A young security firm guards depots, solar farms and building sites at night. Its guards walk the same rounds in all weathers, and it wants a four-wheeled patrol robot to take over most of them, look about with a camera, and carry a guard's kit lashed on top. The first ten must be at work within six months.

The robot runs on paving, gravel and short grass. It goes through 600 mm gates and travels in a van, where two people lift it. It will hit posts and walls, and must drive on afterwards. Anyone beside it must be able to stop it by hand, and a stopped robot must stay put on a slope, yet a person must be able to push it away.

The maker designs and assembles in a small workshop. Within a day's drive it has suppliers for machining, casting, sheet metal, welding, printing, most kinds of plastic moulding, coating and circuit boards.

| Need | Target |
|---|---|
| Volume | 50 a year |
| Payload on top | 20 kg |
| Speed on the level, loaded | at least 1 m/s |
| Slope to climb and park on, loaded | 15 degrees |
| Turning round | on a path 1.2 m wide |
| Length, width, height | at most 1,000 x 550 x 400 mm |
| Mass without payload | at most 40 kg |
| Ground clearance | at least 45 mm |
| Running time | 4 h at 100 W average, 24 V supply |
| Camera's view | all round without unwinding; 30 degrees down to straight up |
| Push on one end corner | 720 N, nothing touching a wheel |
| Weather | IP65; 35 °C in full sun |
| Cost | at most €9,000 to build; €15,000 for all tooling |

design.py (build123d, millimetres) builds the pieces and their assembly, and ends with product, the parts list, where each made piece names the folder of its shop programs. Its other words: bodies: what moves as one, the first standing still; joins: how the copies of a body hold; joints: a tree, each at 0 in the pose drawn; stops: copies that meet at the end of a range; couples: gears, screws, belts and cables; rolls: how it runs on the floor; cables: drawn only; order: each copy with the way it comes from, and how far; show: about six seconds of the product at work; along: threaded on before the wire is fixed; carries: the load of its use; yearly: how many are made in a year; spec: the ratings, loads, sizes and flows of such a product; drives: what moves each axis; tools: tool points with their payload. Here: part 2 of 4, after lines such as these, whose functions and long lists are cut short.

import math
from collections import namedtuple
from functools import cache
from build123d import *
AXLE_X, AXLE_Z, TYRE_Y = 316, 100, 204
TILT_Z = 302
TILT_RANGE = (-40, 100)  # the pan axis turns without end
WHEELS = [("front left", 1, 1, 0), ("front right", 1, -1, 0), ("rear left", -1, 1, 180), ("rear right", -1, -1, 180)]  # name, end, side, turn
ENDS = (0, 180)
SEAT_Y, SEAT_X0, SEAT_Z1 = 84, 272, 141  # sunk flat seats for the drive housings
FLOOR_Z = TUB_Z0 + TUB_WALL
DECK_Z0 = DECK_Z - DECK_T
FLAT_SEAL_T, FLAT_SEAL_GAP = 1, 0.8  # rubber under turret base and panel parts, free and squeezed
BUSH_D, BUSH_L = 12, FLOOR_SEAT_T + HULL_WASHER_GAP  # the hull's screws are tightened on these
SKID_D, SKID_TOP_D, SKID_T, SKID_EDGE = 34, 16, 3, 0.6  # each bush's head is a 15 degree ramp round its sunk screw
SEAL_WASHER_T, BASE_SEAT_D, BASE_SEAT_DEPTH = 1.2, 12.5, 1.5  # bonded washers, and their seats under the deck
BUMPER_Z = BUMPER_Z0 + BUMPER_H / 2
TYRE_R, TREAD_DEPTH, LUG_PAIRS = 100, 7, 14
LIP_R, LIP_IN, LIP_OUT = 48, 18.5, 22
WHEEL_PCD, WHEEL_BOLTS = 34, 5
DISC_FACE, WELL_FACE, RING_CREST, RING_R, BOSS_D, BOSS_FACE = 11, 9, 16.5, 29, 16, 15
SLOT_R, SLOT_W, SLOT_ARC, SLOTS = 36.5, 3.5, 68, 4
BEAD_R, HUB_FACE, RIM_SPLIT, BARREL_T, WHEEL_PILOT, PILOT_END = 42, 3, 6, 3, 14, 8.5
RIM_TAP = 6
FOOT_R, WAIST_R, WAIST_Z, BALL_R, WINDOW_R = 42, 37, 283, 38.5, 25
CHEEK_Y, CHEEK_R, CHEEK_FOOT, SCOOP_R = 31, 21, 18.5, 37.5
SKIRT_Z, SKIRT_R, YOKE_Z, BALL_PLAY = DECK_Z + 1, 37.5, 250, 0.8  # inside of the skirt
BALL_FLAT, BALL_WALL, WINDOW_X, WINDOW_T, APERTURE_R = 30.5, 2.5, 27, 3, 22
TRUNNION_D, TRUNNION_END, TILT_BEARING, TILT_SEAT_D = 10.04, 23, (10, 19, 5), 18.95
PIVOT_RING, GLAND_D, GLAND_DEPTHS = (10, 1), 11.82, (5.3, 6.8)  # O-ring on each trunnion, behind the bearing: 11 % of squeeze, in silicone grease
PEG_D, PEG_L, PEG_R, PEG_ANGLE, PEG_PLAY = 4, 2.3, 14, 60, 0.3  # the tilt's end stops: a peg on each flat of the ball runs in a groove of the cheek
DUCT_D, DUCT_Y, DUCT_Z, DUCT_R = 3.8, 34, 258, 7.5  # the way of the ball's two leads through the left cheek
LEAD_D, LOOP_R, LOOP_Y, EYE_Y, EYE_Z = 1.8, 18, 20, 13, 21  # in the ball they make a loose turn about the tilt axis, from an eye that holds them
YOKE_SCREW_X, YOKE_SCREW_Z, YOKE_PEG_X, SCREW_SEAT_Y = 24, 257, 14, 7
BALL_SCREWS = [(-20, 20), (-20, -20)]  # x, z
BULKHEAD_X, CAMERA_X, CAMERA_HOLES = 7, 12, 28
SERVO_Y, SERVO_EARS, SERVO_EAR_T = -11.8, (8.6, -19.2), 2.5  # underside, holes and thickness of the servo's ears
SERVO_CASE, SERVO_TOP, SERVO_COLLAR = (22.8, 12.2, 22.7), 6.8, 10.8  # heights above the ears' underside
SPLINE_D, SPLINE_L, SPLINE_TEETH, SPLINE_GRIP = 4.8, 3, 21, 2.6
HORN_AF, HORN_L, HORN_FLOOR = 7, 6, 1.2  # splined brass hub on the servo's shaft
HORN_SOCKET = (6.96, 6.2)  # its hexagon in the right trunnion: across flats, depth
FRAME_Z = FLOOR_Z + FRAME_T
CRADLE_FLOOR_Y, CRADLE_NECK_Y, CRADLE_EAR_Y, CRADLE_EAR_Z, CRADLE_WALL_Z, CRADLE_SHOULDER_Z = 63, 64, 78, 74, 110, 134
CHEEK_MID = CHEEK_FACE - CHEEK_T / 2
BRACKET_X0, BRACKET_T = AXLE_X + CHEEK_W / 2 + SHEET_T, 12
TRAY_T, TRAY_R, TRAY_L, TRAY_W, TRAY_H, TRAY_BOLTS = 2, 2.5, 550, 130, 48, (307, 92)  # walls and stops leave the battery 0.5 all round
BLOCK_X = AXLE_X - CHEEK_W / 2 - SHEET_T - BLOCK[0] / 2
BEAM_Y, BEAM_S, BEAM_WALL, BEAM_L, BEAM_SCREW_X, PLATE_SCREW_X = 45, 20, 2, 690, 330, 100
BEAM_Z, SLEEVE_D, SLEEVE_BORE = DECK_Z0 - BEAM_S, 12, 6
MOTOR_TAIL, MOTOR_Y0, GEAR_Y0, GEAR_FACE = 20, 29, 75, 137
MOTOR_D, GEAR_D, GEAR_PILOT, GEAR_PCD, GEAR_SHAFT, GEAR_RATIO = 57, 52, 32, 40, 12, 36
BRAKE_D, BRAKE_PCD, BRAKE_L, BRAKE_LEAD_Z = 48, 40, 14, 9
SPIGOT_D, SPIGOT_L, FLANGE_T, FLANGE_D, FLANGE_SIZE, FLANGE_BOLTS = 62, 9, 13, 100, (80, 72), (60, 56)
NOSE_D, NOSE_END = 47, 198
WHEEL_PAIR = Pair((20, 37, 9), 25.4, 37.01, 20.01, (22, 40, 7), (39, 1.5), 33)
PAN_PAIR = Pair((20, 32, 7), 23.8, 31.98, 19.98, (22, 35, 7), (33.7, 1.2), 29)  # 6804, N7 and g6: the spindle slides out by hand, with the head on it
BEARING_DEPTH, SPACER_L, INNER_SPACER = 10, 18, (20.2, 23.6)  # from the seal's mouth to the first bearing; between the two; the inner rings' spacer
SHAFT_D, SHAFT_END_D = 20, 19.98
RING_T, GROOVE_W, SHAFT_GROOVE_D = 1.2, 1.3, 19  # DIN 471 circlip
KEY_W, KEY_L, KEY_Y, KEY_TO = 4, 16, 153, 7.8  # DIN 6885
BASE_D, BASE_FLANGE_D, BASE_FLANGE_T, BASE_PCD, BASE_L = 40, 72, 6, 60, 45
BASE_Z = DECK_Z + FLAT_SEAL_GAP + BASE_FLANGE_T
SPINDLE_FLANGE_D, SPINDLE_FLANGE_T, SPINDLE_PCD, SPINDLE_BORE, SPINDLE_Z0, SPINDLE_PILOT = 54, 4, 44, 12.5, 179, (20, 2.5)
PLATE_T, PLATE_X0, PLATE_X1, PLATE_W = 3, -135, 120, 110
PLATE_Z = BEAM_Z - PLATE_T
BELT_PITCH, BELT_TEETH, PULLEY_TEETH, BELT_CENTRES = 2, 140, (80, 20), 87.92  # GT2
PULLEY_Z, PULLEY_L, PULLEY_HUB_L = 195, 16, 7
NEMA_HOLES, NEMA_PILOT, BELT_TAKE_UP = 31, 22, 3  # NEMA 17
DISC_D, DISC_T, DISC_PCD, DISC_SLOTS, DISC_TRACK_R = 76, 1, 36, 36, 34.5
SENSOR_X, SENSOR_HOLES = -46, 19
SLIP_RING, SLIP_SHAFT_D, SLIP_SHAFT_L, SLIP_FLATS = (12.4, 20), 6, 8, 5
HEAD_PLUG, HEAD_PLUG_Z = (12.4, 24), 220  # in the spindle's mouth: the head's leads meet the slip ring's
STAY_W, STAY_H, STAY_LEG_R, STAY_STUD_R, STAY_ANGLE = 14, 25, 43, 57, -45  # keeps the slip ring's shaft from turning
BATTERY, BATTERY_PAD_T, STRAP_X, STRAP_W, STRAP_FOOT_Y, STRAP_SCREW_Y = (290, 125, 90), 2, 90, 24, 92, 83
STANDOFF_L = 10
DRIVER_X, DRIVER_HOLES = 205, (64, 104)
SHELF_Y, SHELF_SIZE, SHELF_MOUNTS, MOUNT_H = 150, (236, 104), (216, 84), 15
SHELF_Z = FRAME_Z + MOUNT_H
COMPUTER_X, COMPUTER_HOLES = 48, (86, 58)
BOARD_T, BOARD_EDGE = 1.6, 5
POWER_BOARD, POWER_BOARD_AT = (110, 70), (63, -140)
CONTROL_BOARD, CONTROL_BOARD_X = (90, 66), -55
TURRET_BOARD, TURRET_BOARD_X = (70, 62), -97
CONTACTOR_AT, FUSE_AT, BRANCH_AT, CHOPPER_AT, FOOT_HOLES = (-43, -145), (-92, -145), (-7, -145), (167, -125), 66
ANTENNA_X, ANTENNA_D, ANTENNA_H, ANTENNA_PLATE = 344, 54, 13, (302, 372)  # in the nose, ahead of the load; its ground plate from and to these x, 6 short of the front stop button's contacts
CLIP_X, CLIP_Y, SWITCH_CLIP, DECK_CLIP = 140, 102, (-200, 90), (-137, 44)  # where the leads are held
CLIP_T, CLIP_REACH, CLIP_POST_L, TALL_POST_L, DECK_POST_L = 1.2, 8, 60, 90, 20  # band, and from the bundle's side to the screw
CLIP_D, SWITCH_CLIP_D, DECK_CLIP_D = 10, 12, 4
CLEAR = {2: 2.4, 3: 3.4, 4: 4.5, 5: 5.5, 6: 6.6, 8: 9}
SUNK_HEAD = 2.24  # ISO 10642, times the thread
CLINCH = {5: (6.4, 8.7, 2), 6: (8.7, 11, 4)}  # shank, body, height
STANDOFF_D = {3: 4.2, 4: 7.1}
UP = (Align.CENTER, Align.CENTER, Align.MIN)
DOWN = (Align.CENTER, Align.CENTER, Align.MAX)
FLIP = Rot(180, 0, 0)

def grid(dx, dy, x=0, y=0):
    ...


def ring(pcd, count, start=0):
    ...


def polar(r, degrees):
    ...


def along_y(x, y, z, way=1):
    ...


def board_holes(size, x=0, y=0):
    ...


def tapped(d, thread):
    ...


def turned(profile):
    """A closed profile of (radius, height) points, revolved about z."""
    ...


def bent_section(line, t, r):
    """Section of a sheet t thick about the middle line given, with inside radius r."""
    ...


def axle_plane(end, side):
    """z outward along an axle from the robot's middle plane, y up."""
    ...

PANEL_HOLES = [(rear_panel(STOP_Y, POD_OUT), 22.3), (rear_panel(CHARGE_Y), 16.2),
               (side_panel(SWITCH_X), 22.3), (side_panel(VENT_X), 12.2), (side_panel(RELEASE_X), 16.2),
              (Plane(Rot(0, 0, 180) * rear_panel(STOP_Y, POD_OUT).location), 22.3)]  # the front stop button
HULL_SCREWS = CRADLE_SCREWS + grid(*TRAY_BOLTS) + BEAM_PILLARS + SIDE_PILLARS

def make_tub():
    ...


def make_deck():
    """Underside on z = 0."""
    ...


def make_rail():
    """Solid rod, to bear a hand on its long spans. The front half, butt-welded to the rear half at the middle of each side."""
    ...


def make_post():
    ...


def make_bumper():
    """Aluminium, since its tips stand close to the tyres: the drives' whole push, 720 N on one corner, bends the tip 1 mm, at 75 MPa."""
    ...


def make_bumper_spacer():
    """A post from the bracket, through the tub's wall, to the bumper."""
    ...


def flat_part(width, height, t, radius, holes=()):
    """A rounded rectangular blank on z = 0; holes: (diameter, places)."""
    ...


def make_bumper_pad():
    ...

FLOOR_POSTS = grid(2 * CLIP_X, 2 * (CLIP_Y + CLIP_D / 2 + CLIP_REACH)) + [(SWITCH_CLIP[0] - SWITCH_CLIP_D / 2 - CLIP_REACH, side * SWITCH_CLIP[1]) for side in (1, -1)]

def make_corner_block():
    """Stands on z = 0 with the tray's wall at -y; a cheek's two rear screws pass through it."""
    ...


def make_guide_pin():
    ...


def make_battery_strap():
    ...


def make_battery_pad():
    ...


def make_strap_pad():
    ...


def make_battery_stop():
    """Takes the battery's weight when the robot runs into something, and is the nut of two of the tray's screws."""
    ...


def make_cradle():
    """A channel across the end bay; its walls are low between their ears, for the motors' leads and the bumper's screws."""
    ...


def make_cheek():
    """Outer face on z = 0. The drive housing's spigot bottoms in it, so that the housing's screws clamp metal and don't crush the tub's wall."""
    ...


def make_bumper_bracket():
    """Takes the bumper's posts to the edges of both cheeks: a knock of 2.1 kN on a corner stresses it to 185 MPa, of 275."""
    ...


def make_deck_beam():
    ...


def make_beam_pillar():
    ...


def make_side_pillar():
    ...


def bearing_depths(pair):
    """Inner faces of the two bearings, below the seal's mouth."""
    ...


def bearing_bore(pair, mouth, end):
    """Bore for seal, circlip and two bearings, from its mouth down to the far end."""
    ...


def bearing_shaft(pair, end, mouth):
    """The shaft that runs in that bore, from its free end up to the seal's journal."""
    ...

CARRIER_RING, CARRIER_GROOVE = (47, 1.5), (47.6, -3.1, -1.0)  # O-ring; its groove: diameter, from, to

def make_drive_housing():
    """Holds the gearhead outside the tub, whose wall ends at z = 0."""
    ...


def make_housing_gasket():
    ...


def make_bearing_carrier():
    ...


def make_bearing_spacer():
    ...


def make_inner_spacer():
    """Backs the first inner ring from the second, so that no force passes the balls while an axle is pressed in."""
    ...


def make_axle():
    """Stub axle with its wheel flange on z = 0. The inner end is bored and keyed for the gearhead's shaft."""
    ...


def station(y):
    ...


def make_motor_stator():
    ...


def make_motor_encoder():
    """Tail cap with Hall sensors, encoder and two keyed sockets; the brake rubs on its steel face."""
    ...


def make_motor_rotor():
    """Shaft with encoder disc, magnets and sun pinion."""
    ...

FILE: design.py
def make_gearhead_case():
    low, face, r = station(GEAR_Y0), station(GEAR_FACE), GEAR_D / 2
    blank = turned([(8, low), (r, low), (r, face - 0.5), (r - 0.5, face), (GEAR_PILOT / 2 - 0.01, face), (GEAR_PILOT / 2 - 0.01, face + 3),
                    (6.05, face + 3), (6.05, face - 16), (22, face - 16), (22, low + 4), (8, low + 4)])
    with BuildPart() as case:
        add(blank)
        with Locations((0, 0, face)), PolarLocations(GEAR_PCD / 2, 4):
            Hole(5 / 2, 9)
    return case.part


KEY_SEAT = GEAR_SHAFT / 2 - 2.5


def make_gearhead_output():
    """Two carriers with four planets each, and the keyed output shaft."""
    low, face = station(GEAR_Y0), station(GEAR_FACE)
    blank = turned([(0, low + 19), (19, low + 19), (19, low + 24), (5, low + 24), (5, low + 39), (19, low + 39), (19, low + 45),
                    (GEAR_SHAFT / 2, low + 45), (GEAR_SHAFT / 2, face + 24.5), (GEAR_SHAFT / 2 - 0.5, face + 25), (0, face + 25)])
    with BuildPart() as output:
        add(blank)
        with Locations((0, 0, low + 7), (0, 0, low + 27)), PolarLocations(13.3, 4):
            Cylinder(8, 12, align=UP)
        with BuildSketch(Plane((KEY_SEAT, 0, station(KEY_Y)), x_dir=(0, 0, 1), z_dir=(1, 0, 0))):
            SlotOverall(KEY_L, KEY_W)
        extrude(amount=KEY_W, mode=Mode.SUBTRACT)
    return output.part


def make_brake_body():
    """Coil, springs and armature plate; it bolts to the motor on z = 0."""
    with BuildPart() as body:
        with Locations((0, 0, 4)):
            Cylinder(BRAKE_D / 2, BRAKE_L - 4, align=UP)
        with Locations(*ring(BRAKE_PCD, 3, 90)):
            Cylinder(2.5, 4, align=UP)
            Hole(1.6)
        Hole(5.75)
        with Locations((0, -BRAKE_D / 2, BRAKE_LEAD_Z)):  # leads
            Box(8, 6, 3.5, mode=Mode.SUBTRACT)
    return body.part


def make_brake_disc():
    with BuildPart() as disc:
        Cylinder(16.5, 4, align=UP)
        Cylinder(5.25, 8, align=UP)
        Hole(3)
        Box(2, 4, 8, align=(Align.CENTER, Align.MAX, Align.MIN), mode=Mode.SUBTRACT)
    return disc.part


# ---------------------------------------------------------------- wheel
RIM_FILLET, END_SCREW_SEAT_D = 2, 8.5
TYRE_BORE_R = BEAD_R - 0.25  # the beads are stretched onto the barrel


def dish_line():
    """The outer rim half's face from the boss to the lip, in radius and height."""
    with BuildLine() as dish:
        FilletPolyline((0, BOSS_FACE), (BOSS_D / 2, BOSS_FACE), (BOSS_D / 2, DISC_FACE), (RING_R - 6, DISC_FACE), (RING_R - 1.5, RING_CREST),
                       (RING_R + 2, RING_CREST), (RING_R + 5, WELL_FACE), (BEAD_R - 2.5, WELL_FACE), (BEAD_R - 1.5, LIP_OUT - 2),
                       (BEAD_R + 1.5, LIP_OUT - 2), (BEAD_R + 3, LIP_OUT), (LIP_R - 1, LIP_OUT),
                       radius=[1, RIM_FILLET, RIM_FILLET, RIM_FILLET, RIM_FILLET, RIM_FILLET, RIM_FILLET, 1, RIM_FILLET, 1])
    return dish.line


def outer_rim_back():
    return [(LIP_R - 1, LIP_OUT), (LIP_R, LIP_OUT - 1), (LIP_R, LIP_IN + 0.5), (LIP_R - 0.5, LIP_IN), (BEAD_R, LIP_IN), (BEAD_R, RIM_SPLIT + 1), (BEAD_R - 1, RIM_SPLIT)]


def make_outer_rim():
    dish, thread, socket = dish_line(), tapped(3, RIM_TAP), PILOT_END + 0.1
    with BuildPart() as rim:
        with BuildSketch(Plane.XZ):
            with BuildLine():
                add(dish)
                Polyline(*outer_rim_back(), (WHEEL_PILOT / 2 + 0.4, RIM_SPLIT), (WHEEL_PILOT / 2, RIM_SPLIT + 0.4),
                         (WHEEL_PILOT / 2, socket), (0, socket), (0, BOSS_FACE))
            make_face()
        revolve(axis=Axis.Z)
        with Locations((0, 0, BOSS_FACE)):
            CounterBoreHole(CLEAR[4] / 2, END_SCREW_SEAT_D / 2, BOSS_FACE - DISC_FACE)
        with PolarLocations(WHEEL_PCD / 2, WHEEL_BOLTS):
            Hole(CLEAR[4] / 2)
        with BuildSketch():
            with PolarLocations(0, SLOTS):
                SlotArc(Edge.make_circle(SLOT_R, start_angle=-SLOT_ARC / 2, end_angle=SLOT_ARC / 2), SLOT_W)
        extrude(amount=LIP_OUT, mode=Mode.SUBTRACT)
        with Locations(*[Pos(x, y, RIM_SPLIT) * FLIP for x, y in ring(2 * RING_R, WHEEL_BOLTS, 180)]):
            add(thread, mode=Mode.SUBTRACT)
    return rim.part


def inner_rim_profile():
    pilot, barrel = WHEEL_PILOT / 2, BEAD_R - BARREL_T
    return [(pilot, RIM_SPLIT), (BEAD_R - 1, RIM_SPLIT), (BEAD_R, RIM_SPLIT - 1), (BEAD_R, -LIP_IN), (LIP_R - 0.5, -LIP_IN),
            (LIP_R, -LIP_IN - 0.5), (LIP_R, 1 - LIP_OUT), (LIP_R - 1, -LIP_OUT), (barrel + 1, -LIP_OUT), (barrel, 1 - LIP_OUT),
            (barrel, HUB_FACE - 1), (barrel - 1, HUB_FACE), (pilot + 0.5, HUB_FACE), (pilot, HUB_FACE + 0.5)]


def make_inner_rim():
    blank = turned(inner_rim_profile())
    with BuildPart() as rim:
        add(blank)
        with PolarLocations(WHEEL_PCD / 2, WHEEL_BOLTS):
            Hole(CLEAR[4] / 2)
        with PolarLocations(RING_R, WHEEL_BOLTS, 180):
            Hole(CLEAR[3] / 2)
    return rim.part


def tyre_body(flank, crown):
    """A body of revolution: flank runs from the bead through two arcs' points to the shoulder."""
    with BuildPart() as body:
        with BuildSketch(Plane.XZ):
            with BuildLine():
                Polyline((TYRE_BORE_R, 0), (TYRE_BORE_R, flank[0][1]), flank[0])
                ThreePointArc(*flank[:3])
                ThreePointArc(*flank[2:])
                ThreePointArc(flank[-1], (crown, 0), (flank[-1][0], -flank[-1][1]))
                other = [(r, -w) for r, w in flank]
                ThreePointArc(*other[2:])
                ThreePointArc(*other[:3])
                Polyline(other[0], (TYRE_BORE_R, other[0][1]), (TYRE_BORE_R, 0))
            make_face()
        revolve(axis=Axis.Z)
    return body.part


def make_tyre_core():
    return tyre_body([(46, 13.5), (54, 23.5), (68, 29.5), (79, 28), (86, 21)], 88.5)


def make_tyre():
    """Mud-terrain pattern: long and short shoulder lugs in turn, two staggered rows of blocks between."""
    bead = LIP_IN + 0.5  # drawn nearly as fitted: free, the beads are 40 apart outside, and the lips squeeze them to 37
    carcass = tyre_body([(LIP_R + 0.3, bead), (55, 28.5), (69, 34), (82, 32), (90, 24)], TYRE_R - TREAD_DEPTH)
    long, short = [tyre_body([(LIP_R + 0.3, 10), *ramp, (92, 34), (97.5, 28)], TYRE_R) for ramp in ([(62, 29), (78, 36)], [(70, 29.5), (84, 35.5)])]
    blocks = [  # plan of each block (round the tyre, across it), the body that it is cut from, its place in the pitch
        ([(-7, 42), (-7.5, 22), (-3, 14), (5, 15), (7.5, 21), (7.5, 42)], long, 0),
        ([(-7, 42), (-7, 24), (-1, 19.5), (7.5, 23), (7, 42)], short, 0.5),
        ([(-9, 10), (-9, 3.5), (0, -1.5), (9, 3.5), (9, 11), (-1, 10)], long, 0),
        ([(-9, 16), (-9, 4), (0, -1), (9, 4), (9.5, 18), (0, 15)], long, 0.5)]
    pitch, lugs = 360 / LUG_PAIRS, []
    for outline, tread, place in blocks:
        with BuildPart() as lug:
            for r in (62, TYRE_R + 1):
                with BuildSketch(Plane.YZ.offset(r)):
                    Polygon(*[(t * r / TYRE_R, w) for t, w in outline], align=None)
            loft(ruled=True)
        block = Rot(0, 0, 90) * lug.part & tread
        lugs += [Rot(0, 0, pitch * (place + 0.25)) * block, Rot(0, 0, pitch * place) * FLIP * block]
    core = make_tyre_core()
    with BuildPart() as tyre:
        add(carcass)
        with PolarLocations(0, LUG_PAIRS):
            add(lugs)
        add(core, mode=Mode.SUBTRACT)
    return tyre.part


# ---------------------------------------------------------------- pan drive
def turret_base_profile():
    r, end = BASE_D / 2, BASE_FLANGE_T - BASE_L
    return [(r - 0.5, end), (r, end + 0.5), (r, 0), (BASE_FLANGE_D / 2, 0), (BASE_FLANGE_D / 2, BASE_FLANGE_T - 0.5),
            (BASE_FLANGE_D / 2 - 0.5, BASE_FLANGE_T), *bearing_bore(PAN_PAIR, BASE_FLANGE_T, end)]


def make_turret_base():
    """Its flange lies on its gasket, on z = 0."""
    blank = turned(turret_base_profile())
    with BuildPart() as base:
        add(blank)
        with PolarLocations(BASE_PCD / 2, 4, 45):
            Hole(4 / 2)
    return base.part


def make_turret_gasket():
    with BuildPart() as gasket:
        Cylinder(BASE_FLANGE_D / 2, FLAT_SEAL_T, align=UP)
        Hole(BASE_D / 2 + 0.2)
        with PolarLocations(BASE_PCD / 2, 4, 45):
            Hole(CLEAR[4] / 2)
    return gasket.part


SPINDLE_FLAT, SPINDLE_FLAT_L = 9.3, 17


def spindle_profile():
    end, pilot, flange = SPINDLE_Z0 - YOKE_Z, SPINDLE_PILOT[0] / 2, SPINDLE_FLANGE_D / 2
    return [*bearing_shaft(PAN_PAIR, end, BASE_Z - YOKE_Z), (PAN_PAIR.seal[0] / 2, -SPINDLE_FLANGE_T),
            (flange - 0.3, -SPINDLE_FLANGE_T), (flange, 0.3 - SPINDLE_FLANGE_T), (flange, 0),
            (pilot, 0), (pilot, SPINDLE_PILOT[1] - 0.5), (pilot - 0.5, SPINDLE_PILOT[1]), (SPINDLE_BORE / 2 + 1, SPINDLE_PILOT[1]),
            (SPINDLE_BORE / 2, SPINDLE_PILOT[1] - 1), (SPINDLE_BORE / 2, end + 1), (SPINDLE_BORE / 2 + 1, end)]


def make_spindle():
    """Hollow for the slip ring and the camera's lead; the yoke stands on z = 0."""
    end = SPINDLE_Z0 - YOKE_Z
    blank = turned(spindle_profile())
    with BuildPart() as spindle:
        add(blank)
        with PolarLocations(SPINDLE_PCD / 2, 4, 45):
            Hole(CLEAR[3] / 2)
        with Locations((SPINDLE_FLAT, 0, end)):  # for the pulley's set screw
            Box(5, 20, SPINDLE_FLAT_L, align=(Align.MIN, Align.CENTER, Align.MIN), mode=Mode.SUBTRACT)
    return spindle.part


def make_slip_ring():
    """Its case turns with the spindle; its shaft leaves on z = 0."""
    d, length = SLIP_RING
    return turned([(SLIP_SHAFT_D / 2 + 0.05, 0), (d / 2, 0), (d / 2, length - 0.5), (d / 2 - 0.5, length), (0, length), (0, length - 3), (SLIP_SHAFT_D / 2 + 0.05, length - 3)])


def make_slip_ring_shaft():
    with BuildPart() as shaft:
        with Locations((0, 0, -SLIP_SHAFT_L)):
            Cylinder(SLIP_SHAFT_D / 2, SLIP_SHAFT_L + SLIP_RING[1] - 3.1, align=UP)
            with GridLocations(0, SLIP_FLATS + 2, 1, 2):
                Box(SLIP_SHAFT_D, 2, 5, align=UP, mode=Mode.SUBTRACT)
    return shaft.part


def make_head_plug():
    """Socket and plug, drawn mated."""
    r, length = HEAD_PLUG[0] / 2, HEAD_PLUG[1]
    return turned([(0, 0), (r - 0.5, 0), (r, 0.5), (r, length / 2), (r - 1.5, length / 2), (r - 1.5, length - 2), (r - 3, length), (0, length)])


STAY_TIP, STAY_END, STAY_FORK = -4, STAY_STUD_R + 7, SLIP_FLATS + 0.2


def make_slip_ring_stay():
    """Hangs under the pan plate, on z = 0; its fork takes the flats of the slip ring's shaft."""
    high, low = -TRAY_T / 2, TRAY_T / 2 - STAY_H
    section = bent_section([(STAY_END, high), (STAY_LEG_R, high), (STAY_LEG_R, low), (STAY_TIP, low)], TRAY_T, TRAY_R)
    with BuildPart() as stay:
        extrude(Plane.XZ * section, amount=STAY_W / 2, both=True)
        with Locations((STAY_STUD_R, 0)):
            Hole(CLEAR[4] / 2)
        with BuildSketch(), Locations((STAY_TIP, 0)):
            SlotCenterToCenter(2 - 2 * STAY_TIP, STAY_FORK)
        extrude(amount=-STAY_H, mode=Mode.SUBTRACT)
    return stay.part


def make_pan_plate():
    """The motor's holes are slots, to tighten the belt."""
    with BuildPart() as plate:
        with BuildSketch():
            with Locations(((PLATE_X0 + PLATE_X1) / 2, 0)):
                RectangleRounded(PLATE_X1 - PLATE_X0, PLATE_W, 6)
            Circle(BASE_D / 2 + 0.15, mode=Mode.SUBTRACT)
            with Locations((BELT_CENTRES, 0)):
                SlotCenterToCenter(BELT_TAKE_UP, NEMA_PILOT + 0.4, mode=Mode.SUBTRACT)
                with GridLocations(NEMA_HOLES, NEMA_HOLES, 2, 2):
                    SlotCenterToCenter(BELT_TAKE_UP, CLEAR[3], mode=Mode.SUBTRACT)
            for d, places in ((CLEAR[5], grid(2 * PLATE_SCREW_X, 2 * BEAM_Y)), (STANDOFF_D[3], board_holes(TURRET_BOARD, TURRET_BOARD_X)),
                              (3, SENSOR_SCREWS), (4, PLATE_STUDS), (GROMMET_D, [PLATE_CABLE_HOLE])):
                with Locations(*places):
                    Circle(d / 2, mode=Mode.SUBTRACT)
        extrude(amount=PLATE_T)
    return plate.part


SENSOR_SCREWS = [(SENSOR_X, side * SENSOR_HOLES / 2) for side in (1, -1)]
PLATE_STUDS = [(DECK_CLIP[0] + DECK_CLIP_D / 2 + CLIP_REACH, side * DECK_CLIP[1]) for side in (1, -1)] + [polar(STAY_STUD_R, STAY_ANGLE)]
PLATE_CABLE_HOLE, GROMMET_D = (-45, 25), 12


def make_grommet():
    r = GROMMET_D / 2
    return turned([(r - 2, -2), (r - 0.3, -2), (r + 0.7, -0.5), (r + 0.7, 0), (r, 0), (r, PLATE_T), (r + 2, PLATE_T), (r + 2, PLATE_T + 1.5), (r - 2, PLATE_T + 1.5)])


def make_code_disc():
    """One slot is wider than the others and marks straight ahead."""
    with BuildPart() as disc:
        with BuildSketch():
            Circle(DISC_D / 2)
            Circle(SHAFT_D / 2 + 0.1, mode=Mode.SUBTRACT)
            with Locations(*ring(DISC_PCD, 3)):
                Circle(CLEAR[3] / 2, mode=Mode.SUBTRACT)
            with PolarLocations(DISC_TRACK_R, DISC_SLOTS):
                SlotOverall(4.5, 2, mode=Mode.SUBTRACT)
            with Locations((-DISC_TRACK_R, 0)):
                Circle(2.3, mode=Mode.SUBTRACT)
        extrude(amount=DISC_T)
    return disc.part


def pitch_radius(teeth):
    return teeth * BELT_PITCH / (2 * math.pi)


def pulley(teeth, bore, hub, screw):
    """GT2 pulley for a 6 mm belt, hub on z = 0, set screws along x and -y."""
    r = pitch_radius(teeth) - 0.254
    with BuildPart() as wheel:
        Cylinder(hub / 2, PULLEY_HUB_L, align=UP)
        with Locations((0, 0, PULLEY_HUB_L), (0, 0, PULLEY_L - 1)):
            Cylinder(r + 1.9, 1, align=UP)
        with BuildSketch(Plane.XY.offset(PULLEY_HUB_L + 1)):
            Circle(r)
            with PolarLocations(r, teeth):
                Polygon((0.3, 0.7), (-0.75, 0.45), (-0.75, -0.45), (0.3, -0.7), align=None, mode=Mode.SUBTRACT)
        extrude(amount=PULLEY_L - PULLEY_HUB_L - 2)
        Hole(bore / 2)
        with Locations(*[Pos(0, 0, PULLEY_HUB_L / 2) * Rot(0, 0, a) * Rot(0, 90, 0) for a in (0, -90)]):
            Cylinder(screw / 2, hub, align=UP, mode=Mode.SUBTRACT)
    return wheel.part


def make_pan_pulley():
    blank = pulley(PULLEY_TEETH[0], SHAFT_D, 34, 4)
    with BuildPart() as wheel:
        add(blank)
        with Locations((0, 0, PULLEY_L)), PolarLocations(DISC_PCD / 2, 3):
            Hole(3 / 2, 7)
    return wheel.part


def make_motor_pulley():
    return pulley(PULLEY_TEETH[1], 5, 16, 3)


def make_pan_belt():
    r1, r2 = map(pitch_radius, PULLEY_TEETH)
    a = math.asin((r1 - r2) / BELT_CENTRES)
    run, wrap = BELT_CENTRES * math.cos(a), r2 * (math.pi - 2 * a)

    def point(s, h):
        """s along the pitch line, clockwise from where it leaves the large pulley; h outside it."""
        if s < run:
            return (r1 + h) * math.sin(a) + s * math.cos(a), (r1 + h) * math.cos(a) - s * math.sin(a)
        if s < run + wrap:
            t = math.pi / 2 - a - (s - run) / r2
            return BELT_CENTRES + (r2 + h) * math.cos(t), (r2 + h) * math.sin(t)
        if s < 2 * run + wrap:
            x, y = point(2 * run + wrap - s - 1e-9, h)
            return x, -y
        t = a - math.pi / 2 - (s - 2 * run - wrap) / r1
        return (r1 + h) * math.cos(t), (r1 + h) * math.sin(t)

    back, first = 0.38, (run + wrap / 2) % BELT_PITCH
    tooth = [(-0.6, -0.254), (-0.35, -0.95), (0.35, -0.95), (0.6, -0.254)]
    with BuildPart() as belt:
        with BuildSketch():
            with BuildLine():
                Line(point(0, back), point(run, back))
                ThreePointArc(point(run, back), (BELT_CENTRES + r2 + back, 0), point(run + wrap, back))
                Line(point(run + wrap, back), point(2 * run + wrap, back))
                ThreePointArc(point(2 * run + wrap, back), (-r1 - back, 0), point(0, back))
            make_face()
            Polygon(*[point((first + k * BELT_PITCH + u) % (BELT_TEETH * BELT_PITCH), h) for k in range(BELT_TEETH) for u, h in tooth][::-1], align=None, mode=Mode.SUBTRACT)
        extrude(amount=3, both=True)
    return belt.part


def make_pan_motor():
    """NEMA 17, flange on z = 0, shaft toward +z."""
    with BuildPart() as motor:
        Box(42.3, 42.3, 20, align=DOWN)
        chamfer(motor.edges().filter_by(Axis.Z), 4.5)
        Cylinder(NEMA_PILOT / 2, 2, align=UP)
        with Locations((0, 0, 2)):
            Hole(2.55, 18)
        with GridLocations(NEMA_HOLES, NEMA_HOLES, 2, 2):
            Hole(3 / 2, 4.5)
        with Locations((-23, 0, -14)):  # socket
            Box(6, 14, 7)
    return motor.part


def make_pan_motor_shaft():
    with BuildPart() as shaft:
        with Locations((0, 0, -15)):
            Cylinder(2.5, 37, align=UP)
        chamfer(shaft.edges().group_by(Axis.Z)[-1], 0.3)
        with Locations((2, 0, 5)):
            Box(2, 6, 20, align=(Align.MIN, Align.CENTER, Align.MIN), mode=Mode.SUBTRACT)
    return shaft.part


DISC_Z = PULLEY_Z - PULLEY_L - DISC_T


def make_pan_sensor():
    """Optical fork on a post, foot on z = 0."""
    slot = PLATE_Z - DISC_Z - DISC_T / 2
    with BuildPart() as fork:
        Box(8, SENSOR_HOLES + 7, 3, align=UP)
        Box(8, 8, slot + 5, align=UP)
        with Locations((9, 0, slot + 3.25), (9, 0, slot - 3.25)):
            Box(10, 6, 3.5)
        with Locations((0, SENSOR_HOLES / 2), (0, -SENSOR_HOLES / 2)):
            Hole(CLEAR[3] / 2)
    return fork.part


# ---------------------------------------------------------------- turret; yoke and ball have their origin on the tilt axis
DUCT = [(0, TRUNNION_END - 5, 1), (0, DUCT_Y, 1), (0, DUCT_Y, DUCT_Z - TILT_Z), (0, 0, DUCT_Z - TILT_Z), (0, 0, YOKE_Z - TILT_Z - 5)]


@cache
def yoke():
    foot, floor, waist = SKIRT_Z - TILT_Z, YOKE_Z - TILT_Z, WAIST_Z - TILT_Z
    with BuildPart() as room:
        Sphere(BALL_R + BALL_PLAY)
        with BuildSketch(Plane.YZ):  # the scoop under the window
            Circle(SCOOP_R)
        extrude(amount=2 * FOOT_R)
        Box(4 * FOOT_R, 2 * CHEEK_Y, 4 * FOOT_R, mode=Mode.INTERSECT)
    with BuildPart() as column:
        with BuildSketch(Plane.XZ):
            with BuildLine():
                ThreePointArc((FOOT_R, foot), (FOOT_R - 3.6, (foot + waist) / 2), (WAIST_R, waist))
                Line((WAIST_R, waist), (BALL_R, 0))
                RadiusArc((BALL_R, 0), (0, BALL_R), -BALL_R)
                Polyline((0, BALL_R), (0, floor), (SKIRT_R - 1, floor), (SKIRT_R + 1, foot), (FOOT_R, foot))
            make_face()
        revolve(axis=Axis.Z)
        with BuildSketch(Plane.XZ):  # the two cheeks rise from the column
            with Locations((0, waist - 1)):
                Rectangle(4 * FOOT_R, 2 * FOOT_R, align=(Align.CENTER, Align.MIN))
            Circle(CHEEK_R, mode=Mode.SUBTRACT)
            Polygon((-CHEEK_FOOT, waist - 1), (CHEEK_FOOT, waist - 1), polar(CHEEK_R, -7), polar(CHEEK_R, 187), align=None, mode=Mode.SUBTRACT)
        extrude(amount=2 * FOOT_R, both=True, mode=Mode.SUBTRACT)
        add(room.part, mode=Mode.SUBTRACT)
        with Locations((0, 0, floor)):  # pilot and inserts for the spindle's flange
            Cylinder(SPINDLE_PILOT[0] / 2 + 0.15, SPINDLE_PILOT[1] + 0.5, align=UP, mode=Mode.SUBTRACT)
            with PolarLocations(SPINDLE_PCD / 2, 4, 45):
                Cylinder(2, 7, align=UP, mode=Mode.SUBTRACT)
    return column.part


def yoke_half(side):
    # The yoke is split on its middle plane, so that it closes round the ball
    whole, inward = yoke(), Plane((0, side * CHEEK_Y, 0), x_dir=(1, 0, 0), z_dir=(0, -side, 0))
    reach, r = CHEEK_Y - TRUNNION_END, TRUNNION_D / 2
    trunnion = turned([(0, 0), (r + 1.3, 0), (r + 1.3, CHEEK_Y - BALL_FLAT), (r, CHEEK_Y - BALL_FLAT), (r, reach - 0.6), (r - 0.4, reach), (0, reach)])
    with BuildPart() as half:
        add(whole)
        split(bisect_by=Plane.XZ, keep=Keep.TOP if side < 0 else Keep.BOTTOM)
        add(inward * trunnion)
        with BuildSketch(Plane.XZ.offset(-side * CHEEK_Y)):  # the peg meets this groove's ends at the ends of the tilt's range
            play = math.degrees(PEG_PLAY / PEG_R)
            SlotArc(Edge.make_circle(PEG_R, start_angle=PEG_ANGLE + TILT_RANGE[0] + play, end_angle=PEG_ANGLE + TILT_RANGE[1] - play), PEG_D + 2 * PEG_PLAY)
        extrude(amount=BALL_FLAT + PEG_L + PEG_PLAY - CHEEK_Y, both=True, mode=Mode.SUBTRACT)
    return half.part


def duct():
    with BuildPart() as pipe:
        with BuildLine() as path:
            FilletPolyline(*DUCT, radius=DUCT_R)
        with BuildSketch(Plane(DUCT[0], z_dir=(0, 1, 0))):
            Circle(DUCT_D / 2)
        sweep(path=path.wire())
    return pipe.part


def make_right_yoke():
    blank, way, z = yoke_half(-1), duct(), YOKE_SCREW_Z - TILT_Z
    with BuildPart() as half:
        add(blank)
        add(way, mode=Mode.SUBTRACT)
        with Locations(*[along_y(side * YOKE_PEG_X, 0, z) for side in (1, -1)]):  # pegs
            Cone(2, 1.7, 4, align=UP)
        with Locations(*[along_y(side * YOKE_SCREW_X, 0, z) for side in (1, -1)]):
            Hole(2, 7)
        with BuildSketch(Plane.XZ.offset(TRUNNION_END)):  # socket for the servo's hub
            RegularPolygon(HORN_SOCKET[0] / 2, 6, major_radius=False, rotation=90)
        extrude(amount=HORN_SOCKET[1], mode=Mode.SUBTRACT)
    return half.part


def make_left_yoke():
    blank, way, z = yoke_half(1), duct(), YOKE_SCREW_Z - TILT_Z
    with BuildPart() as half:
        add(blank)
        add(way, mode=Mode.SUBTRACT)
        with Locations(along_y(0, TRUNNION_END, 0)):
            Cone(3.4, 3.1, 6, align=UP, mode=Mode.SUBTRACT)
        with Locations(*[along_y(side * YOKE_PEG_X, 0, z) for side in (1, -1)]):
            Cylinder(2.15, 5, align=UP, mode=Mode.SUBTRACT)
        with Locations(*[along_y(side * YOKE_SCREW_X, FOOT_R, z) for side in (1, -1)]):
            CounterBoreHole(CLEAR[3] / 2, 3.2, FOOT_R - SCREW_SEAT_Y)
    return half.part


def ball_skin(side, wall=0, past=0):
    """Half of the ball, flattened at its pivot; past carries it beyond the joint face."""
    r, flat = BALL_R - wall, BALL_FLAT - wall
    rim, edge = (math.sqrt(r ** 2 - past ** 2), -past), (math.sqrt(r ** 2 - flat ** 2), flat)
    with BuildPart() as skin:
        with BuildSketch(Plane(origin=(0, 0, 0), x_dir=(0, 0, -1), z_dir=(side, 0, 0))):
            with BuildLine():
                RadiusArc(rim, edge, -r)
                Polyline(edge, (0, flat), (0, -past), rim)
            make_face()
        revolve(axis=Axis.Y)
    return skin.part


def ball_half(side):
    """Shell with bearing seat, stop peg, screw posts and the ledge for the window."""
    # The ball is split on its middle plane, so that camera and servo go in
    outside, inside = ball_skin(side), ball_skin(side, BALL_WALL, 1)
    seat = Plane((0, side * BALL_FLAT, 0), x_dir=(1, 0, 0), z_dir=(0, side, 0))
    with BuildPart() as room:
        add(inside)
        with Locations(seat):
            Cylinder(TILT_BEARING[1] / 2 + 3, BALL_FLAT - TRUNNION_END, align=DOWN, mode=Mode.SUBTRACT)
        with Locations(*[along_y(x, 0, z) for x, z in BALL_SCREWS]):
            Cylinder(5, 2 * BALL_R, mode=Mode.SUBTRACT)
            Box(16, 4, 2 * BALL_R, align=(Align.MAX, Align.CENTER, Align.CENTER), mode=Mode.SUBTRACT)
        split(bisect_by=Plane.YZ.offset(WINDOW_X - 3), keep=Keep.BOTTOM)
    with BuildPart() as half:
        add(outside)
        add(room.part, mode=Mode.SUBTRACT)
        with Locations(seat), Locations(polar(PEG_R, -side * PEG_ANGLE)):
            Cylinder(PEG_D / 2, PEG_L, align=UP)
        with Locations(Plane.YZ.offset(BALL_R + 1)):
            CounterBoreHole(APERTURE_R, WINDOW_R + 0.2, BALL_R + 1 - WINDOW_X, BALL_R + 5 - WINDOW_X)
    return half.part


TILT_RELIEF_D = 16


def tilt_seat(side):
    """The bearing's seat, a relief for its inner ring, the O-ring's gland and the lip that keeps the ring in."""
    r, width, lip, (relief, floor) = TILT_SEAT_D / 2, TILT_BEARING[2], TILT_BEARING[0] / 2 + 0.3, GLAND_DEPTHS
    bore = turned([(0, 1), (r + 0.4, 1), (r + 0.4, 0), (r, -0.4), (r, -width), (TILT_RELIEF_D / 2, -width), (TILT_RELIEF_D / 2, -relief),
                   (GLAND_D / 2, -relief), (GLAND_D / 2, -floor), (lip, -floor), (lip, -width - 3), (0, -width - 3)])
    return along_y(0, side * BALL_FLAT, 0, side) * bore

def make_right_ball():
    """Carries camera and servo."""
    lip_r = BALL_R - BALL_WALL - 0.3
    with BuildPart() as bulkhead:
        with Locations((BULKHEAD_X, 17, 0)):
            Box(3, 17 + BALL_R, 34, align=(Align.MIN, Align.MAX, Align.CENTER))
        with Locations(Plane.YZ.offset(BULKHEAD_X)):
            with GridLocations(CAMERA_HOLES, CAMERA_HOLES, 2, 2):
                Cylinder(2.5, CAMERA_X - BULKHEAD_X, align=UP)
                Hole(0.85)
            with Locations((6, 0)):
                Hole(7)
        with BuildSketch(Plane.XZ.offset(-EYE_Y)):  # the eye that holds both leads
            with Locations((3, EYE_Z - 0.5)):
                RectangleRounded(14, 9, 1)
            with Locations((0, EYE_Z)):
                Circle(DUCT_D / 2, mode=Mode.SUBTRACT)
        extrude(amount=1.5, both=True)
    with BuildPart() as posts:
        with Locations(*[along_y(0, SERVO_Y - SERVO_EAR_T, z) for z in SERVO_EARS]):
            Box(9, 4.4, BALL_R, align=DOWN)
            Hole(0.75, 7)
    lip = turned([(lip_r - 1.4, -3), (lip_r + 0.9, -3), (lip_r + 0.9, -0.4), (lip_r, -0.4), (lip_r - 0.2, 2), (lip_r - 1.4, 2)])
    with BuildPart() as rim:
        add(lip.moved(along_y(0, 0, 0)))
        split(bisect_by=Plane.YZ.offset(WINDOW_X - 4), keep=Keep.BOTTOM)
        with Locations(*[along_y(x, 0, z) for x, z in BALL_SCREWS]):  # clear of the screw posts
            Box(28, 14, 10, mode=Mode.SUBTRACT)
    blank, inner, seat = ball_half(-1), ball_skin(-1, BALL_WALL / 2, 20), tilt_seat(-1)
    with BuildPart() as half:
        add([blank, bulkhead.part & inner, posts.part & inner, rim.part])
        add(seat, mode=Mode.SUBTRACT)
        with Locations(*[along_y(x, 0, z) for x, z in BALL_SCREWS]):
            Hole(2, 7)
    return half.part


def make_left_ball():
    blank, seat = ball_half(1), tilt_seat(1)
    with BuildPart() as half:
        add(blank)
        add(seat, mode=Mode.SUBTRACT)
        with Locations(*[along_y(x, BALL_R, z) for x, z in BALL_SCREWS]):
            CounterBoreHole(CLEAR[3] / 2, 3.2, BALL_R - SCREW_SEAT_Y)
    return half.part


def make_window():
    """A cap of the ball's sphere, its seat on z = 0."""
    with BuildPart() as window:
        with Locations((0, 0, -WINDOW_X)):
            Sphere(BALL_R)
            Sphere(BALL_R - WINDOW_T, mode=Mode.SUBTRACT)
        Cylinder(WINDOW_R, BALL_R, align=UP, mode=Mode.INTERSECT)
    return window.part


def make_camera():
    """32 mm board camera with an M12 lens."""
    board = flat_part(32, 32, BOARD_T, 3, [(CLEAR[2], grid(CAMERA_HOLES, CAMERA_HOLES))])
    with BuildPart() as camera:
        add(board)
        Box(16, 16, 7, align=UP)
        Cylinder(6, 17, align=UP)
        with Locations((0, 0, 17)):
            Cylinder(7.5, 4, align=UP)
        with Locations((0, 0, 21)):
            Hole(5, 0.8)
    return camera.part


def make_tilt_servo():
    """Micro servo with the underside of its ears on z = 0 and its output along z."""
    middle = sum(SERVO_EARS) / 2
    with BuildPart() as servo:
        with Locations((middle, 0, SERVO_TOP)):
            Box(*SERVO_CASE, align=DOWN)
        with Locations((middle, 0, 0)):
            Box(32.3, SERVO_CASE[1], SERVO_EAR_T, align=UP)
        Cylinder(5.8, SERVO_COLLAR, align=UP)
        with Locations((-6.6, 0, 0)):
            Cylinder(2.8, SERVO_COLLAR, align=UP)
        with Locations(*[(x, 0) for x in SERVO_EARS]):
            Hole(1)
        with Locations((0, 0, SERVO_COLLAR)):
            Hole(SPLINE_D / 2 + 0.2, 2)
        with Locations((middle + SERVO_CASE[0] / 2, 0, SERVO_LEAD_Z)):  # where the lead comes out
            Box(3, 3.9, 2, mode=Mode.SUBTRACT)
    return servo.part


SERVO_LEAD_Z = -11.9


def make_tilt_servo_shaft():
    top = SERVO_COLLAR + SPLINE_L
    with BuildPart() as shaft:
        with Locations((0, 0, top)):
            Cylinder(SPLINE_D / 2, SPLINE_L + 2, align=DOWN)
            with PolarLocations(SPLINE_D / 2, SPLINE_TEETH):
                Box(0.5, 0.3, SPLINE_GRIP, align=DOWN, mode=Mode.SUBTRACT)
            Hole(1, SPLINE_L + 1)
    return shaft.part


def make_servo_hub():
    """Screwed onto the servo's spline, whose end lies on z = 0."""
    with BuildPart() as hub:
        with BuildSketch(Plane.XY.offset(-SPLINE_GRIP)):
            RegularPolygon(HORN_AF / 2, 6, major_radius=False)
        extrude(amount=HORN_L)
        chamfer(hub.edges().group_by(Axis.Z)[-1], 0.5)
        with BuildSketch():
            Circle(SPLINE_D / 2)
            with PolarLocations(SPLINE_D / 2, SPLINE_TEETH):
                Rectangle(0.5, 0.3, mode=Mode.SUBTRACT)
        extrude(amount=-SPLINE_GRIP, mode=Mode.SUBTRACT)
        with Locations((0, 0, HORN_L - SPLINE_GRIP)):
            CounterBoreHole(CLEAR[2] / 2, 2.1, HORN_L - SPLINE_GRIP - HORN_FLOOR)
    return hub.part


# ---------------------------------------------------------------- bought electrics
BATTERY_PLUS, BATTERY_MINUS, TERMINAL_Z = -50, 20, 66


def make_battery():
    length, width, _ = BATTERY
    with BuildPart() as battery:
        Box(*BATTERY, align=UP)
        fillet(battery.edges().filter_by(Axis.Z), 6)
        with Locations(*[along_y(x, -width / 2, TERMINAL_Z, -1) for x in (BATTERY_PLUS, BATTERY_MINUS)]):
            Cylinder(7, 8, align=UP)
        with Locations((-length / 2, 0, TERMINAL_Z)):  # charging socket
            Box(8, 16, 9)
    return battery.part


def make_motor_driver():
    base = flat_part(76, 114, 3, 4, [(CLEAR[4], grid(*DRIVER_HOLES))])
    with BuildPart() as driver:
        add(base)
        Box(72, 88, 24, align=UP)
        with Locations((28, 0, 24), (-28, 0, 24)):  # plug-in terminals
            Box(12, 80, 9, align=UP)
        with Locations((0, 0, 24)), GridLocations(7, 0, 5, 1):
            Box(2, 80, 8, align=UP)
    return driver.part


def make_computer():
    with BuildPart() as computer:
        Box(100, 80, 28, align=UP)
        fillet(computer.edges().filter_by(Axis.Z), 4)
        with Locations((0, 10, 28)), GridLocations(8, 0, 11, 1):
            Box(2.5, 54, 12, align=UP)
        with Locations((0, 10, 40)):  # fan
            Box(50, 50, 10, align=UP)
            Cylinder(23.5, 10, align=UP, mode=Mode.SUBTRACT)
            Cylinder(11, 10, align=UP)
        with Locations((0, -30, 28)):  # sockets
            Box(88, 14, 6, align=UP)
        with GridLocations(*COMPUTER_HOLES, 2, 2):
            Cylinder(3 / 2, 6, align=UP, mode=Mode.SUBTRACT)
    return computer.part


def footed(width, length, height, studs=((0, 14), (0, -14)), stud_d=10):
    """A case on a foot with two M4 holes, and terminal studs on top."""
    foot = flat_part(22, FOOT_HOLES + 12, 3, 4, [(CLEAR[4], [(0, FOOT_HOLES / 2), (0, -FOOT_HOLES / 2)])])
    with BuildPart() as case:
        add(foot)
        with BuildSketch():
            RectangleRounded(width, length, 6)
        extrude(amount=height)
        with Locations(*[(x, y, height) for x, y in studs]):
            Cylinder(stud_d / 2, 8, align=UP)
    return case.part


def make_contactor():
    return footed(42, 48, 46)


def make_fuse_holder():
    return footed(24, 50, 20)


def make_branch_fuses():
    return footed(20, 50, 20, grid(10, 28), 6)


def make_brake_chopper():
    return footed(42, 54, 28)


def make_antenna():
    with BuildPart() as puck:
        Cylinder(ANTENNA_D / 2, ANTENNA_H, align=UP)
        fillet(puck.edges().group_by(Axis.Z)[-1], 4)
    return puck.part


# Panel parts stand on the wall's outer face, z = 0
def make_stop_button():
    return turned([(0, -16), (11, -16), (11, 0), (15, 0), (15, 7), (10, 8), (10, 14), (20, 14), (20, 20), (16, 25), (0, 27)])


def make_switch_knob():
    barrel = turned([(0, -16), (11, -16), (11, 0), (15, 0), (15, 6), (12, 9), (0, 9)])
    with BuildPart() as knob:
        add(barrel)
        with Locations((0, 0, 9)):
            Box(32, 9, 12, align=UP)
    return knob.part


def contact_block(width, height, depth):
    with BuildPart() as block:
        Cylinder(15, 10, align=DOWN)
        with Locations((0, 0, -10)):
            Box(width, height, depth - 10, align=DOWN)
        Hole(11, 14)
    return block.part


def make_stop_contacts():
    return contact_block(34, 30, 42)


def make_switch_contacts():
    return contact_block(36, 36, 38)


def make_charge_socket():
    return turned([(0, -16), (6, -16), (6, -12), (8, -12), (8, 0), (11, 0), (11, 2), (9.5, 2), (9.5, 11), (0, 11)])


def make_release_switch():
    return turned([(0, -26), (7, -26), (7, -12), (8, -12), (8, 0), (11, 0), (11, 1.5), (10, 2.5), (6, 2.5), (6, 4), (0, 4)])


def make_vent():
    return turned([(3, -10), (6, -10), (6, 0), (8.5, 0), (8.5, 5), (6, 7), (0, 7), (0, 4), (3, 4)])


# ---------------------------------------------------------------- standard parts
def screw(head, d, length, key, depth):
    """head: its profile from the bearing face up to the top's edge."""
    top, lead = head[-1][1], 0.12 * d
    blank = turned([(0, -length), (d / 2 - lead, -length), (d / 2, lead - length), (d / 2, 0), *head, (0, top)])
    with BuildPart() as body:
        add(blank)
        with BuildSketch(Plane.XY.offset(top)):
            RegularPolygon(key / 2, 6, major_radius=False)
        extrude(amount=-depth, mode=Mode.SUBTRACT)
    return body.part


def make_cap_screw(d, length):
    r, key = {2: (1.9, 1.5), 3: (2.75, 2.5), 4: (3.5, 3), 5: (4.25, 4), 8: (6.5, 6)}[d]
    return screw([(r, 0), (r, 0.9 * d), (r - 0.1 * d, d)], d, length, key, 0.55 * d)


def make_button_screw(d, length, washer=0):
    r, key = {3: (2.85, 2), 4: (3.8, 2.5), 5: (4.75, 3), 6: (5.25, 4)}[d]
    seal = [(d / 2, FLAT_SEAL_GAP), (d / 2 + 2, FLAT_SEAL_GAP), (d / 2 + 2, 0), (r + 2, 0), (r + 2, washer)] if washer else []
    return screw([*seal, *[(r * u, washer + 0.55 * d * v) for u, v in ((1, 0), (1, 0.15), (0.9, 0.42), (0.7, 0.76), (0.45, 1))]], d, length, key, 0.33 * d)


def make_screw_seal(d):
    """The rubber ring in a sealing screw's washer, whose steel rim takes the load."""
    return make_sleeve(d, d + 2.6, FLAT_SEAL_GAP - FLAT_SEAL_T, FLAT_SEAL_GAP)


def make_sunk_screw(d, length):
    """ISO 10642, with its head's face on z = 0."""
    r, lead = SUNK_HEAD * d / 2, 0.12 * d
    blank = turned([(0, -length), (d / 2 - lead, -length), (d / 2, lead - length), (d / 2, d / 2 - r), (r, 0), (0, 0)])
    with BuildPart() as body:
        add(blank)
        with BuildSketch():
            RegularPolygon((d - 2) / 2, 6, major_radius=False)
        extrude(amount=-0.4 * d, mode=Mode.SUBTRACT)
    return body.part


def make_tapping_screw(d, length):
    r, height = 0.95 * d, 0.83 * d
    return turned([(0, -length), (0.2, -length), (d / 2, 0.8 * d - length), (d / 2, 0), (r, 0), (r, 0.55 * height), (0.67 * r, height), (0, height)])


def make_set_screw(d, length):
    with BuildPart() as grub:
        Cylinder(d / 2, length, align=DOWN)
        chamfer(grub.edges().group_by(Axis.Z)[0], 0.15 * d)
        with BuildSketch():
            RegularPolygon(d / 4, 6, major_radius=False)
        extrude(amount=-d / 2, mode=Mode.SUBTRACT)
    return grub.part


def make_sleeve(bore, outside, low, high):
    """Inserts, standoffs, studs and rods."""
    return turned([(bore / 2, low), (outside / 2, low), (outside / 2, high), (bore / 2, high)])


def make_clinch_nut(d):
    shank, body, height = CLINCH[d]
    return turned([(d / 2, -0.9), (shank / 2, -0.9), (shank / 2, 0), (body / 2, 0), (body / 2, height), (d / 2, height)])


def make_nut(d, flats, height):
    with BuildPart() as nut:
        with BuildSketch():
            RegularPolygon(flats / 2, 6, major_radius=False)
            Circle(d / 2, mode=Mode.SUBTRACT)
        extrude(amount=height)
    return nut.part


def make_lock_nut():
    """M4, with its nylon collar."""
    body, collar = make_nut(4, 7, 3.2), turned([(2, 3.2), (3.3, 3.2), (3.3, 4.5), (2.8, 5), (2, 5)])
    with BuildPart() as nut:
        add([body, collar])
    return nut.part


def make_inner_ring(size, shoulder):
    return make_sleeve(size[0], shoulder, 0, size[2])


def make_outer_ring(size, shoulder):
    """Outer ring with balls and seals."""
    _, outside, width = size
    inner, land = shoulder / 2 + 0.05, (outside - (shoulder - size[0])) / 2
    return turned([(inner, 0.3), (land, 0.3), (land, 0), (outside / 2, 0), (outside / 2, width), (land, width), (land, width - 0.3), (inner, width - 0.3)])


def make_shaft_seal(size):
    shaft, outside, width = size[0] / 2, size[1] / 2, size[2]
    return turned([(outside, 0), (outside, width), (shaft + 0.5, width), (shaft + 0.5, 3.5), (shaft - 0.2, 2), (shaft + 0.8, 1), (shaft + 2.2, 1),
                   (shaft + 2.2, width - 2), (outside - 1.5, width - 2), (outside - 1.5, 0)])


def make_circlip(groove, t, free_edge):
    with BuildPart() as clip:
        with BuildSketch():
            Circle(max(groove, free_edge) / 2)
            Circle(min(groove, free_edge) / 2, mode=Mode.SUBTRACT)
            Rectangle(3, max(groove, free_edge), align=(Align.CENTER, Align.MIN), mode=Mode.SUBTRACT)
            with Locations(*ring((groove + free_edge) / 2, 1, 76), *ring((groove + free_edge) / 2, 1, 104)):
                Circle(0.7, mode=Mode.SUBTRACT)
        extrude(amount=t)
    return clip.part


def make_o_ring(bore, cord):
    with BuildPart() as o_ring:
        Torus((bore + cord) / 2, cord / 2)
    return o_ring.part


def make_key(width, length):
    with BuildPart() as key:
        with BuildSketch():
            SlotOverall(length, width)
        extrude(amount=width)
    return key.part


def make_clip_post(length):
    with BuildPart() as post:
        Cylinder(4.13, length, align=UP)
        chamfer(post.edges().filter_by(GeomType.CIRCLE), 0.56)
        with BuildSketch():
            RegularPolygon(7 / 2, 6, major_radius=False, rotation=30)
        extrude(amount=length, mode=Mode.INTERSECT)
        with Locations((0, 0, 0), (0, 0, length - 10)):
            Cylinder(4 / 2, 10, align=UP, mode=Mode.SUBTRACT)
    return post.part


CLIP_GRIP = 2 * CLIP_T + 0.2


def make_cable_clip(d):
    """P-clip with its screw on the z axis; the bundle runs along y, at -x."""
    r, bend, leg, x = (d + CLIP_T) / 2, 1 + CLIP_T / 2, CLIP_GRIP - CLIP_T / 2, -d / 2 - CLIP_REACH
    fall = math.degrees(math.asin((d / 2 + CLIP_T - leg - bend) / (r + bend)))
    knee = x + polar(r + bend, fall)[0]
    with BuildPart() as clip:
        with BuildLine(Plane.XZ) as path:
            Line((5, CLIP_T / 2), (x, CLIP_T / 2))
            CenterArc((x, d / 2 + CLIP_T), r, -90, -270 - fall)
            CenterArc((knee, leg + bend), bend, 180 - fall, 90 + fall)
            Line((knee, leg), (5, leg))
        with BuildSketch(Plane((5, 0, CLIP_T / 2), x_dir=(0, 1, 0), z_dir=(-1, 0, 0))):
            Rectangle(10, CLIP_T)
        sweep(path=path.line)
        Hole(2.2)
        fillet(clip.edges().filter_by(Axis.Z).group_by(Axis.X)[-1], 4)
    return clip.part


MOUNT_PLATE_T = 2


def make_mount_plate():
    return turned([(2, 0), (7.5, 0), (7.5, MOUNT_PLATE_T), (3.5, MOUNT_PLATE_T), (3.5, 6), (2, 6)])


def make_mount_rubber():
    low, high = MOUNT_PLATE_T, MOUNT_H - MOUNT_PLATE_T
    return turned([(3.5, low), (7.5, low), (7.5, high), (3.5, high), (3.5, MOUNT_H - 6), (0, MOUNT_H - 6), (0, 6), (3.5, 6)])


# ---------------------------------------------------------------- places
def at(points, z=0):
    return [Pos(x, y, z) for x, y in points]


def each(frames, places):
    return [frame * place for frame in frames for place in places]


AXLES = [axle_plane(end, side).location for _, end, side, _ in WHEELS]
HUBS = [axle * Rot(0, 0, wheel[3]) for axle, wheel in zip(AXLES, WHEELS)]
RIMS = [hub * Pos(0, 0, TYRE_Y) for hub in HUBS]
BRAKES = [axle * Pos(0, 0, MOTOR_TAIL) * FLIP for axle in AXLES]
END_TURNS = [Rot(0, 0, a) for a in ENDS]
CRADLES = [turn * Pos(AXLE_X, 0, FRAME_Z) for turn in END_TURNS]
BRACKETS = [turn * Plane((BRACKET_X0, 0, BUMPER_Z), x_dir=(0, 1, 0), z_dir=(1, 0, 0)).location for turn in END_TURNS]
BLOCKS = [Pos(end * BLOCK_X, side * CHEEK_MID, CRADLE_EAR_Z) * Rot(0, 0, 90 - 90 * side) for _, end, side, _ in WHEELS]
HULL_BUSHES = [p * FLIP for p in at(HULL_SCREWS, FLOOR_Z - BUSH_L - SKID_T)]
MOUTHS, PAN_MOUTH = [axle * Pos(0, 0, NOSE_END) for axle in AXLES], Pos(0, 0, BASE_Z)  # of the bearing bores
BEARINGS = each(MOUTHS, [Pos(0, 0, -depth) for depth in bearing_depths(WHEEL_PAIR)])
PAN_BEARINGS = [PAN_MOUTH * Pos(0, 0, -depth) for depth in bearing_depths(PAN_PAIR)]
SPACERS = [first * Pos(0, 0, -SPACER_L) for first in BEARINGS[::2] + PAN_BEARINGS[:1]]
BALL = Pos(0, 0, TILT_Z)
PIVOTS = [BALL * along_y(0, side * BALL_FLAT, 0, -side) for side in (-1, 1)]
SERVO = BALL * Plane((0, SERVO_Y, 0), x_dir=(0, 0, 1), z_dir=(0, -1, 0)).location
SERVO_HUB = SERVO * Pos(0, 0, SERVO_COLLAR + SPLINE_L)
CAMERA = BALL * Plane.YZ.offset(CAMERA_X).location
PAN_MOTOR = Pos(BELT_CENTRES, 0, BEAM_Z) * FLIP
BOARD_Z, CONTROL_Z, TURRET_BOARD_Z = FLOOR_Z + STANDOFF_L, SHELF_Z + STANDOFF_L, BEAM_Z - STANDOFF_L
BOARDS = [Pos(*POWER_BOARD_AT, BOARD_Z), Pos(CONTROL_BOARD_X, SHELF_Y, CONTROL_Z), Pos(TURRET_BOARD_X, 0, TURRET_BOARD_Z) * FLIP]
BOARD_POSTS = [board * place for board, size in zip(BOARDS, (POWER_BOARD, CONTROL_BOARD, TURRET_BOARD)) for place in at(board_holes(size))]
PANELS = [place.location for place, _ in PANEL_HOLES]
ON_SEAL = Pos(0, 0, FLAT_SEAL_GAP)
CLIP_POSTS = [Pos(x, y, FRAME_Z) * Rot(0, 0, a) for (x, y), a in zip(FLOOR_POSTS, (90, -90, 90, -90, 180, 180))] + [p * FLIP for p in at(PLATE_STUDS[:2], PLATE_Z)]
CLIPS = [post * Pos(0, 0, length) for post, length in zip(CLIP_POSTS, [CLIP_POST_L] * 4 + [TALL_POST_L] * 2 + [DECK_POST_L] * 2)]
HOUSING_SCREWS = each(AXLES, at(grid(*FLANGE_BOLTS), SEAT_Y + FLANGE_T))
BASE_SCREWS = [p * FLIP for p in at(ring(BASE_PCD, 4, 45), DECK_Z0 + BASE_SEAT_DEPTH)]
SET_SCREWS = [Pos(0, 0, PULLEY_Z - PULLEY_HUB_L / 2) * Rot(0, 0, a) * Rot(0, 90, 0) for a in (0, 90)]  # on the flat, and on the round

# Each board's sockets, from its middle
POWER_PLUGS = {"J1": (-46, 0), "J2": (46, 13), "J3": (46, -9), "J4": (-10, 28), "J5": (22, 28)}
CONTROL_PLUGS = {"J1": (-22, -27), "J2": (-3, -27), "J3": (20, -27), "J4": (-39, -12), "J5": (-39, 1), "J6": (-39, 13), "J7": (39, -11), "J8": (39, 9),
                 "J9": (-15, 27), "J10": (-29, 27), "J11": (8, -27)}
TURRET_PLUGS = {"J1": (-29, 0), "J2": (8, -25), "J3": (29, -10), "J4": (29, 10), "J5": (-10, 25)}

if __name__ == "__main__":
    tub, deck, rail, post, bumper = make_tub(), make_deck(), make_rail(), make_post(), make_bumper()
    pad, bracket, cradle, cheek = make_bumper_pad(), make_bumper_bracket(), make_cradle(), make_cheek()
    strap, battery_pad, beam, beam_pillar, side_pillar = make_battery_strap(), make_battery_pad(), make_deck_beam(), make_beam_pillar(), make_side_pillar()
    housing, carrier, spacer, axle = make_drive_housing(), make_bearing_carrier(), make_bearing_spacer(), make_axle()
    stator, encoder, rotor, gear_case, gear_output = make_motor_stator(), make_motor_encoder(), make_motor_rotor(), make_gearhead_case(), make_gearhead_output()
    brake, brake_disc, driver = make_brake_body(), make_brake_disc(), make_motor_driver()
    outer_rim, inner_rim, tyre, tyre_core = make_outer_rim(), make_inner_rim(), make_tyre(), make_tyre_core()
    inner_ring, pan_inner = [make_inner_ring(pair.bearing, pair.ring) for pair in (WHEEL_PAIR, PAN_PAIR)]
    outer_ring, pan_outer = [make_outer_ring(pair.bearing, pair.ring) for pair in (WHEEL_PAIR, PAN_PAIR)]
    seal, inner_spacer, block, guide_pin = make_shaft_seal(WHEEL_PAIR.seal), make_inner_spacer(), make_corner_block(), make_guide_pin()
    tilt_inner, tilt_outer = make_inner_ring(TILT_BEARING, 12.9), make_outer_ring(TILT_BEARING, 12.9)
    bore_clip, shaft_clip = make_circlip(*WHEEL_PAIR.clip, 32.6), make_circlip(SHAFT_GROOVE_D, RING_T, 24.6)
    housing_gasket, carrier_ring, pivot_ring = make_housing_gasket(), make_o_ring(*CARRIER_RING), make_o_ring(*PIVOT_RING)
    key, brake_key, nut = make_key(KEY_W, KEY_L), make_key(2, 8), make_lock_nut()
    servo_screw, camera_screw, pan_grub, motor_grub = make_tapping_screw(2, 8), make_tapping_screw(2.2, 6.5), make_set_screw(4, 8), make_set_screw(3, 5)
    strap_pad, battery_stop, bumper_spacer = make_strap_pad(), make_battery_stop(), make_bumper_spacer()
    clip_post, tall_post, deck_post = map(make_clip_post, (CLIP_POST_L, TALL_POST_L, DECK_POST_L))
    clip, switch_clip, deck_clip = map(make_cable_clip, (CLIP_D, SWITCH_CLIP_D, DECK_CLIP_D))
    cap = {size: make_cap_screw(*size) for size in ((2, 4), (3, 6), (3, 8), (3, 12), (3, 20), (4, 10), (4, 12), (5, 12), (5, 22), (5, 30), (8, 90))}
    button = {size: make_button_screw(*size) for size in ((3, 6), (4, 6), (4, 10), (4, 16))}
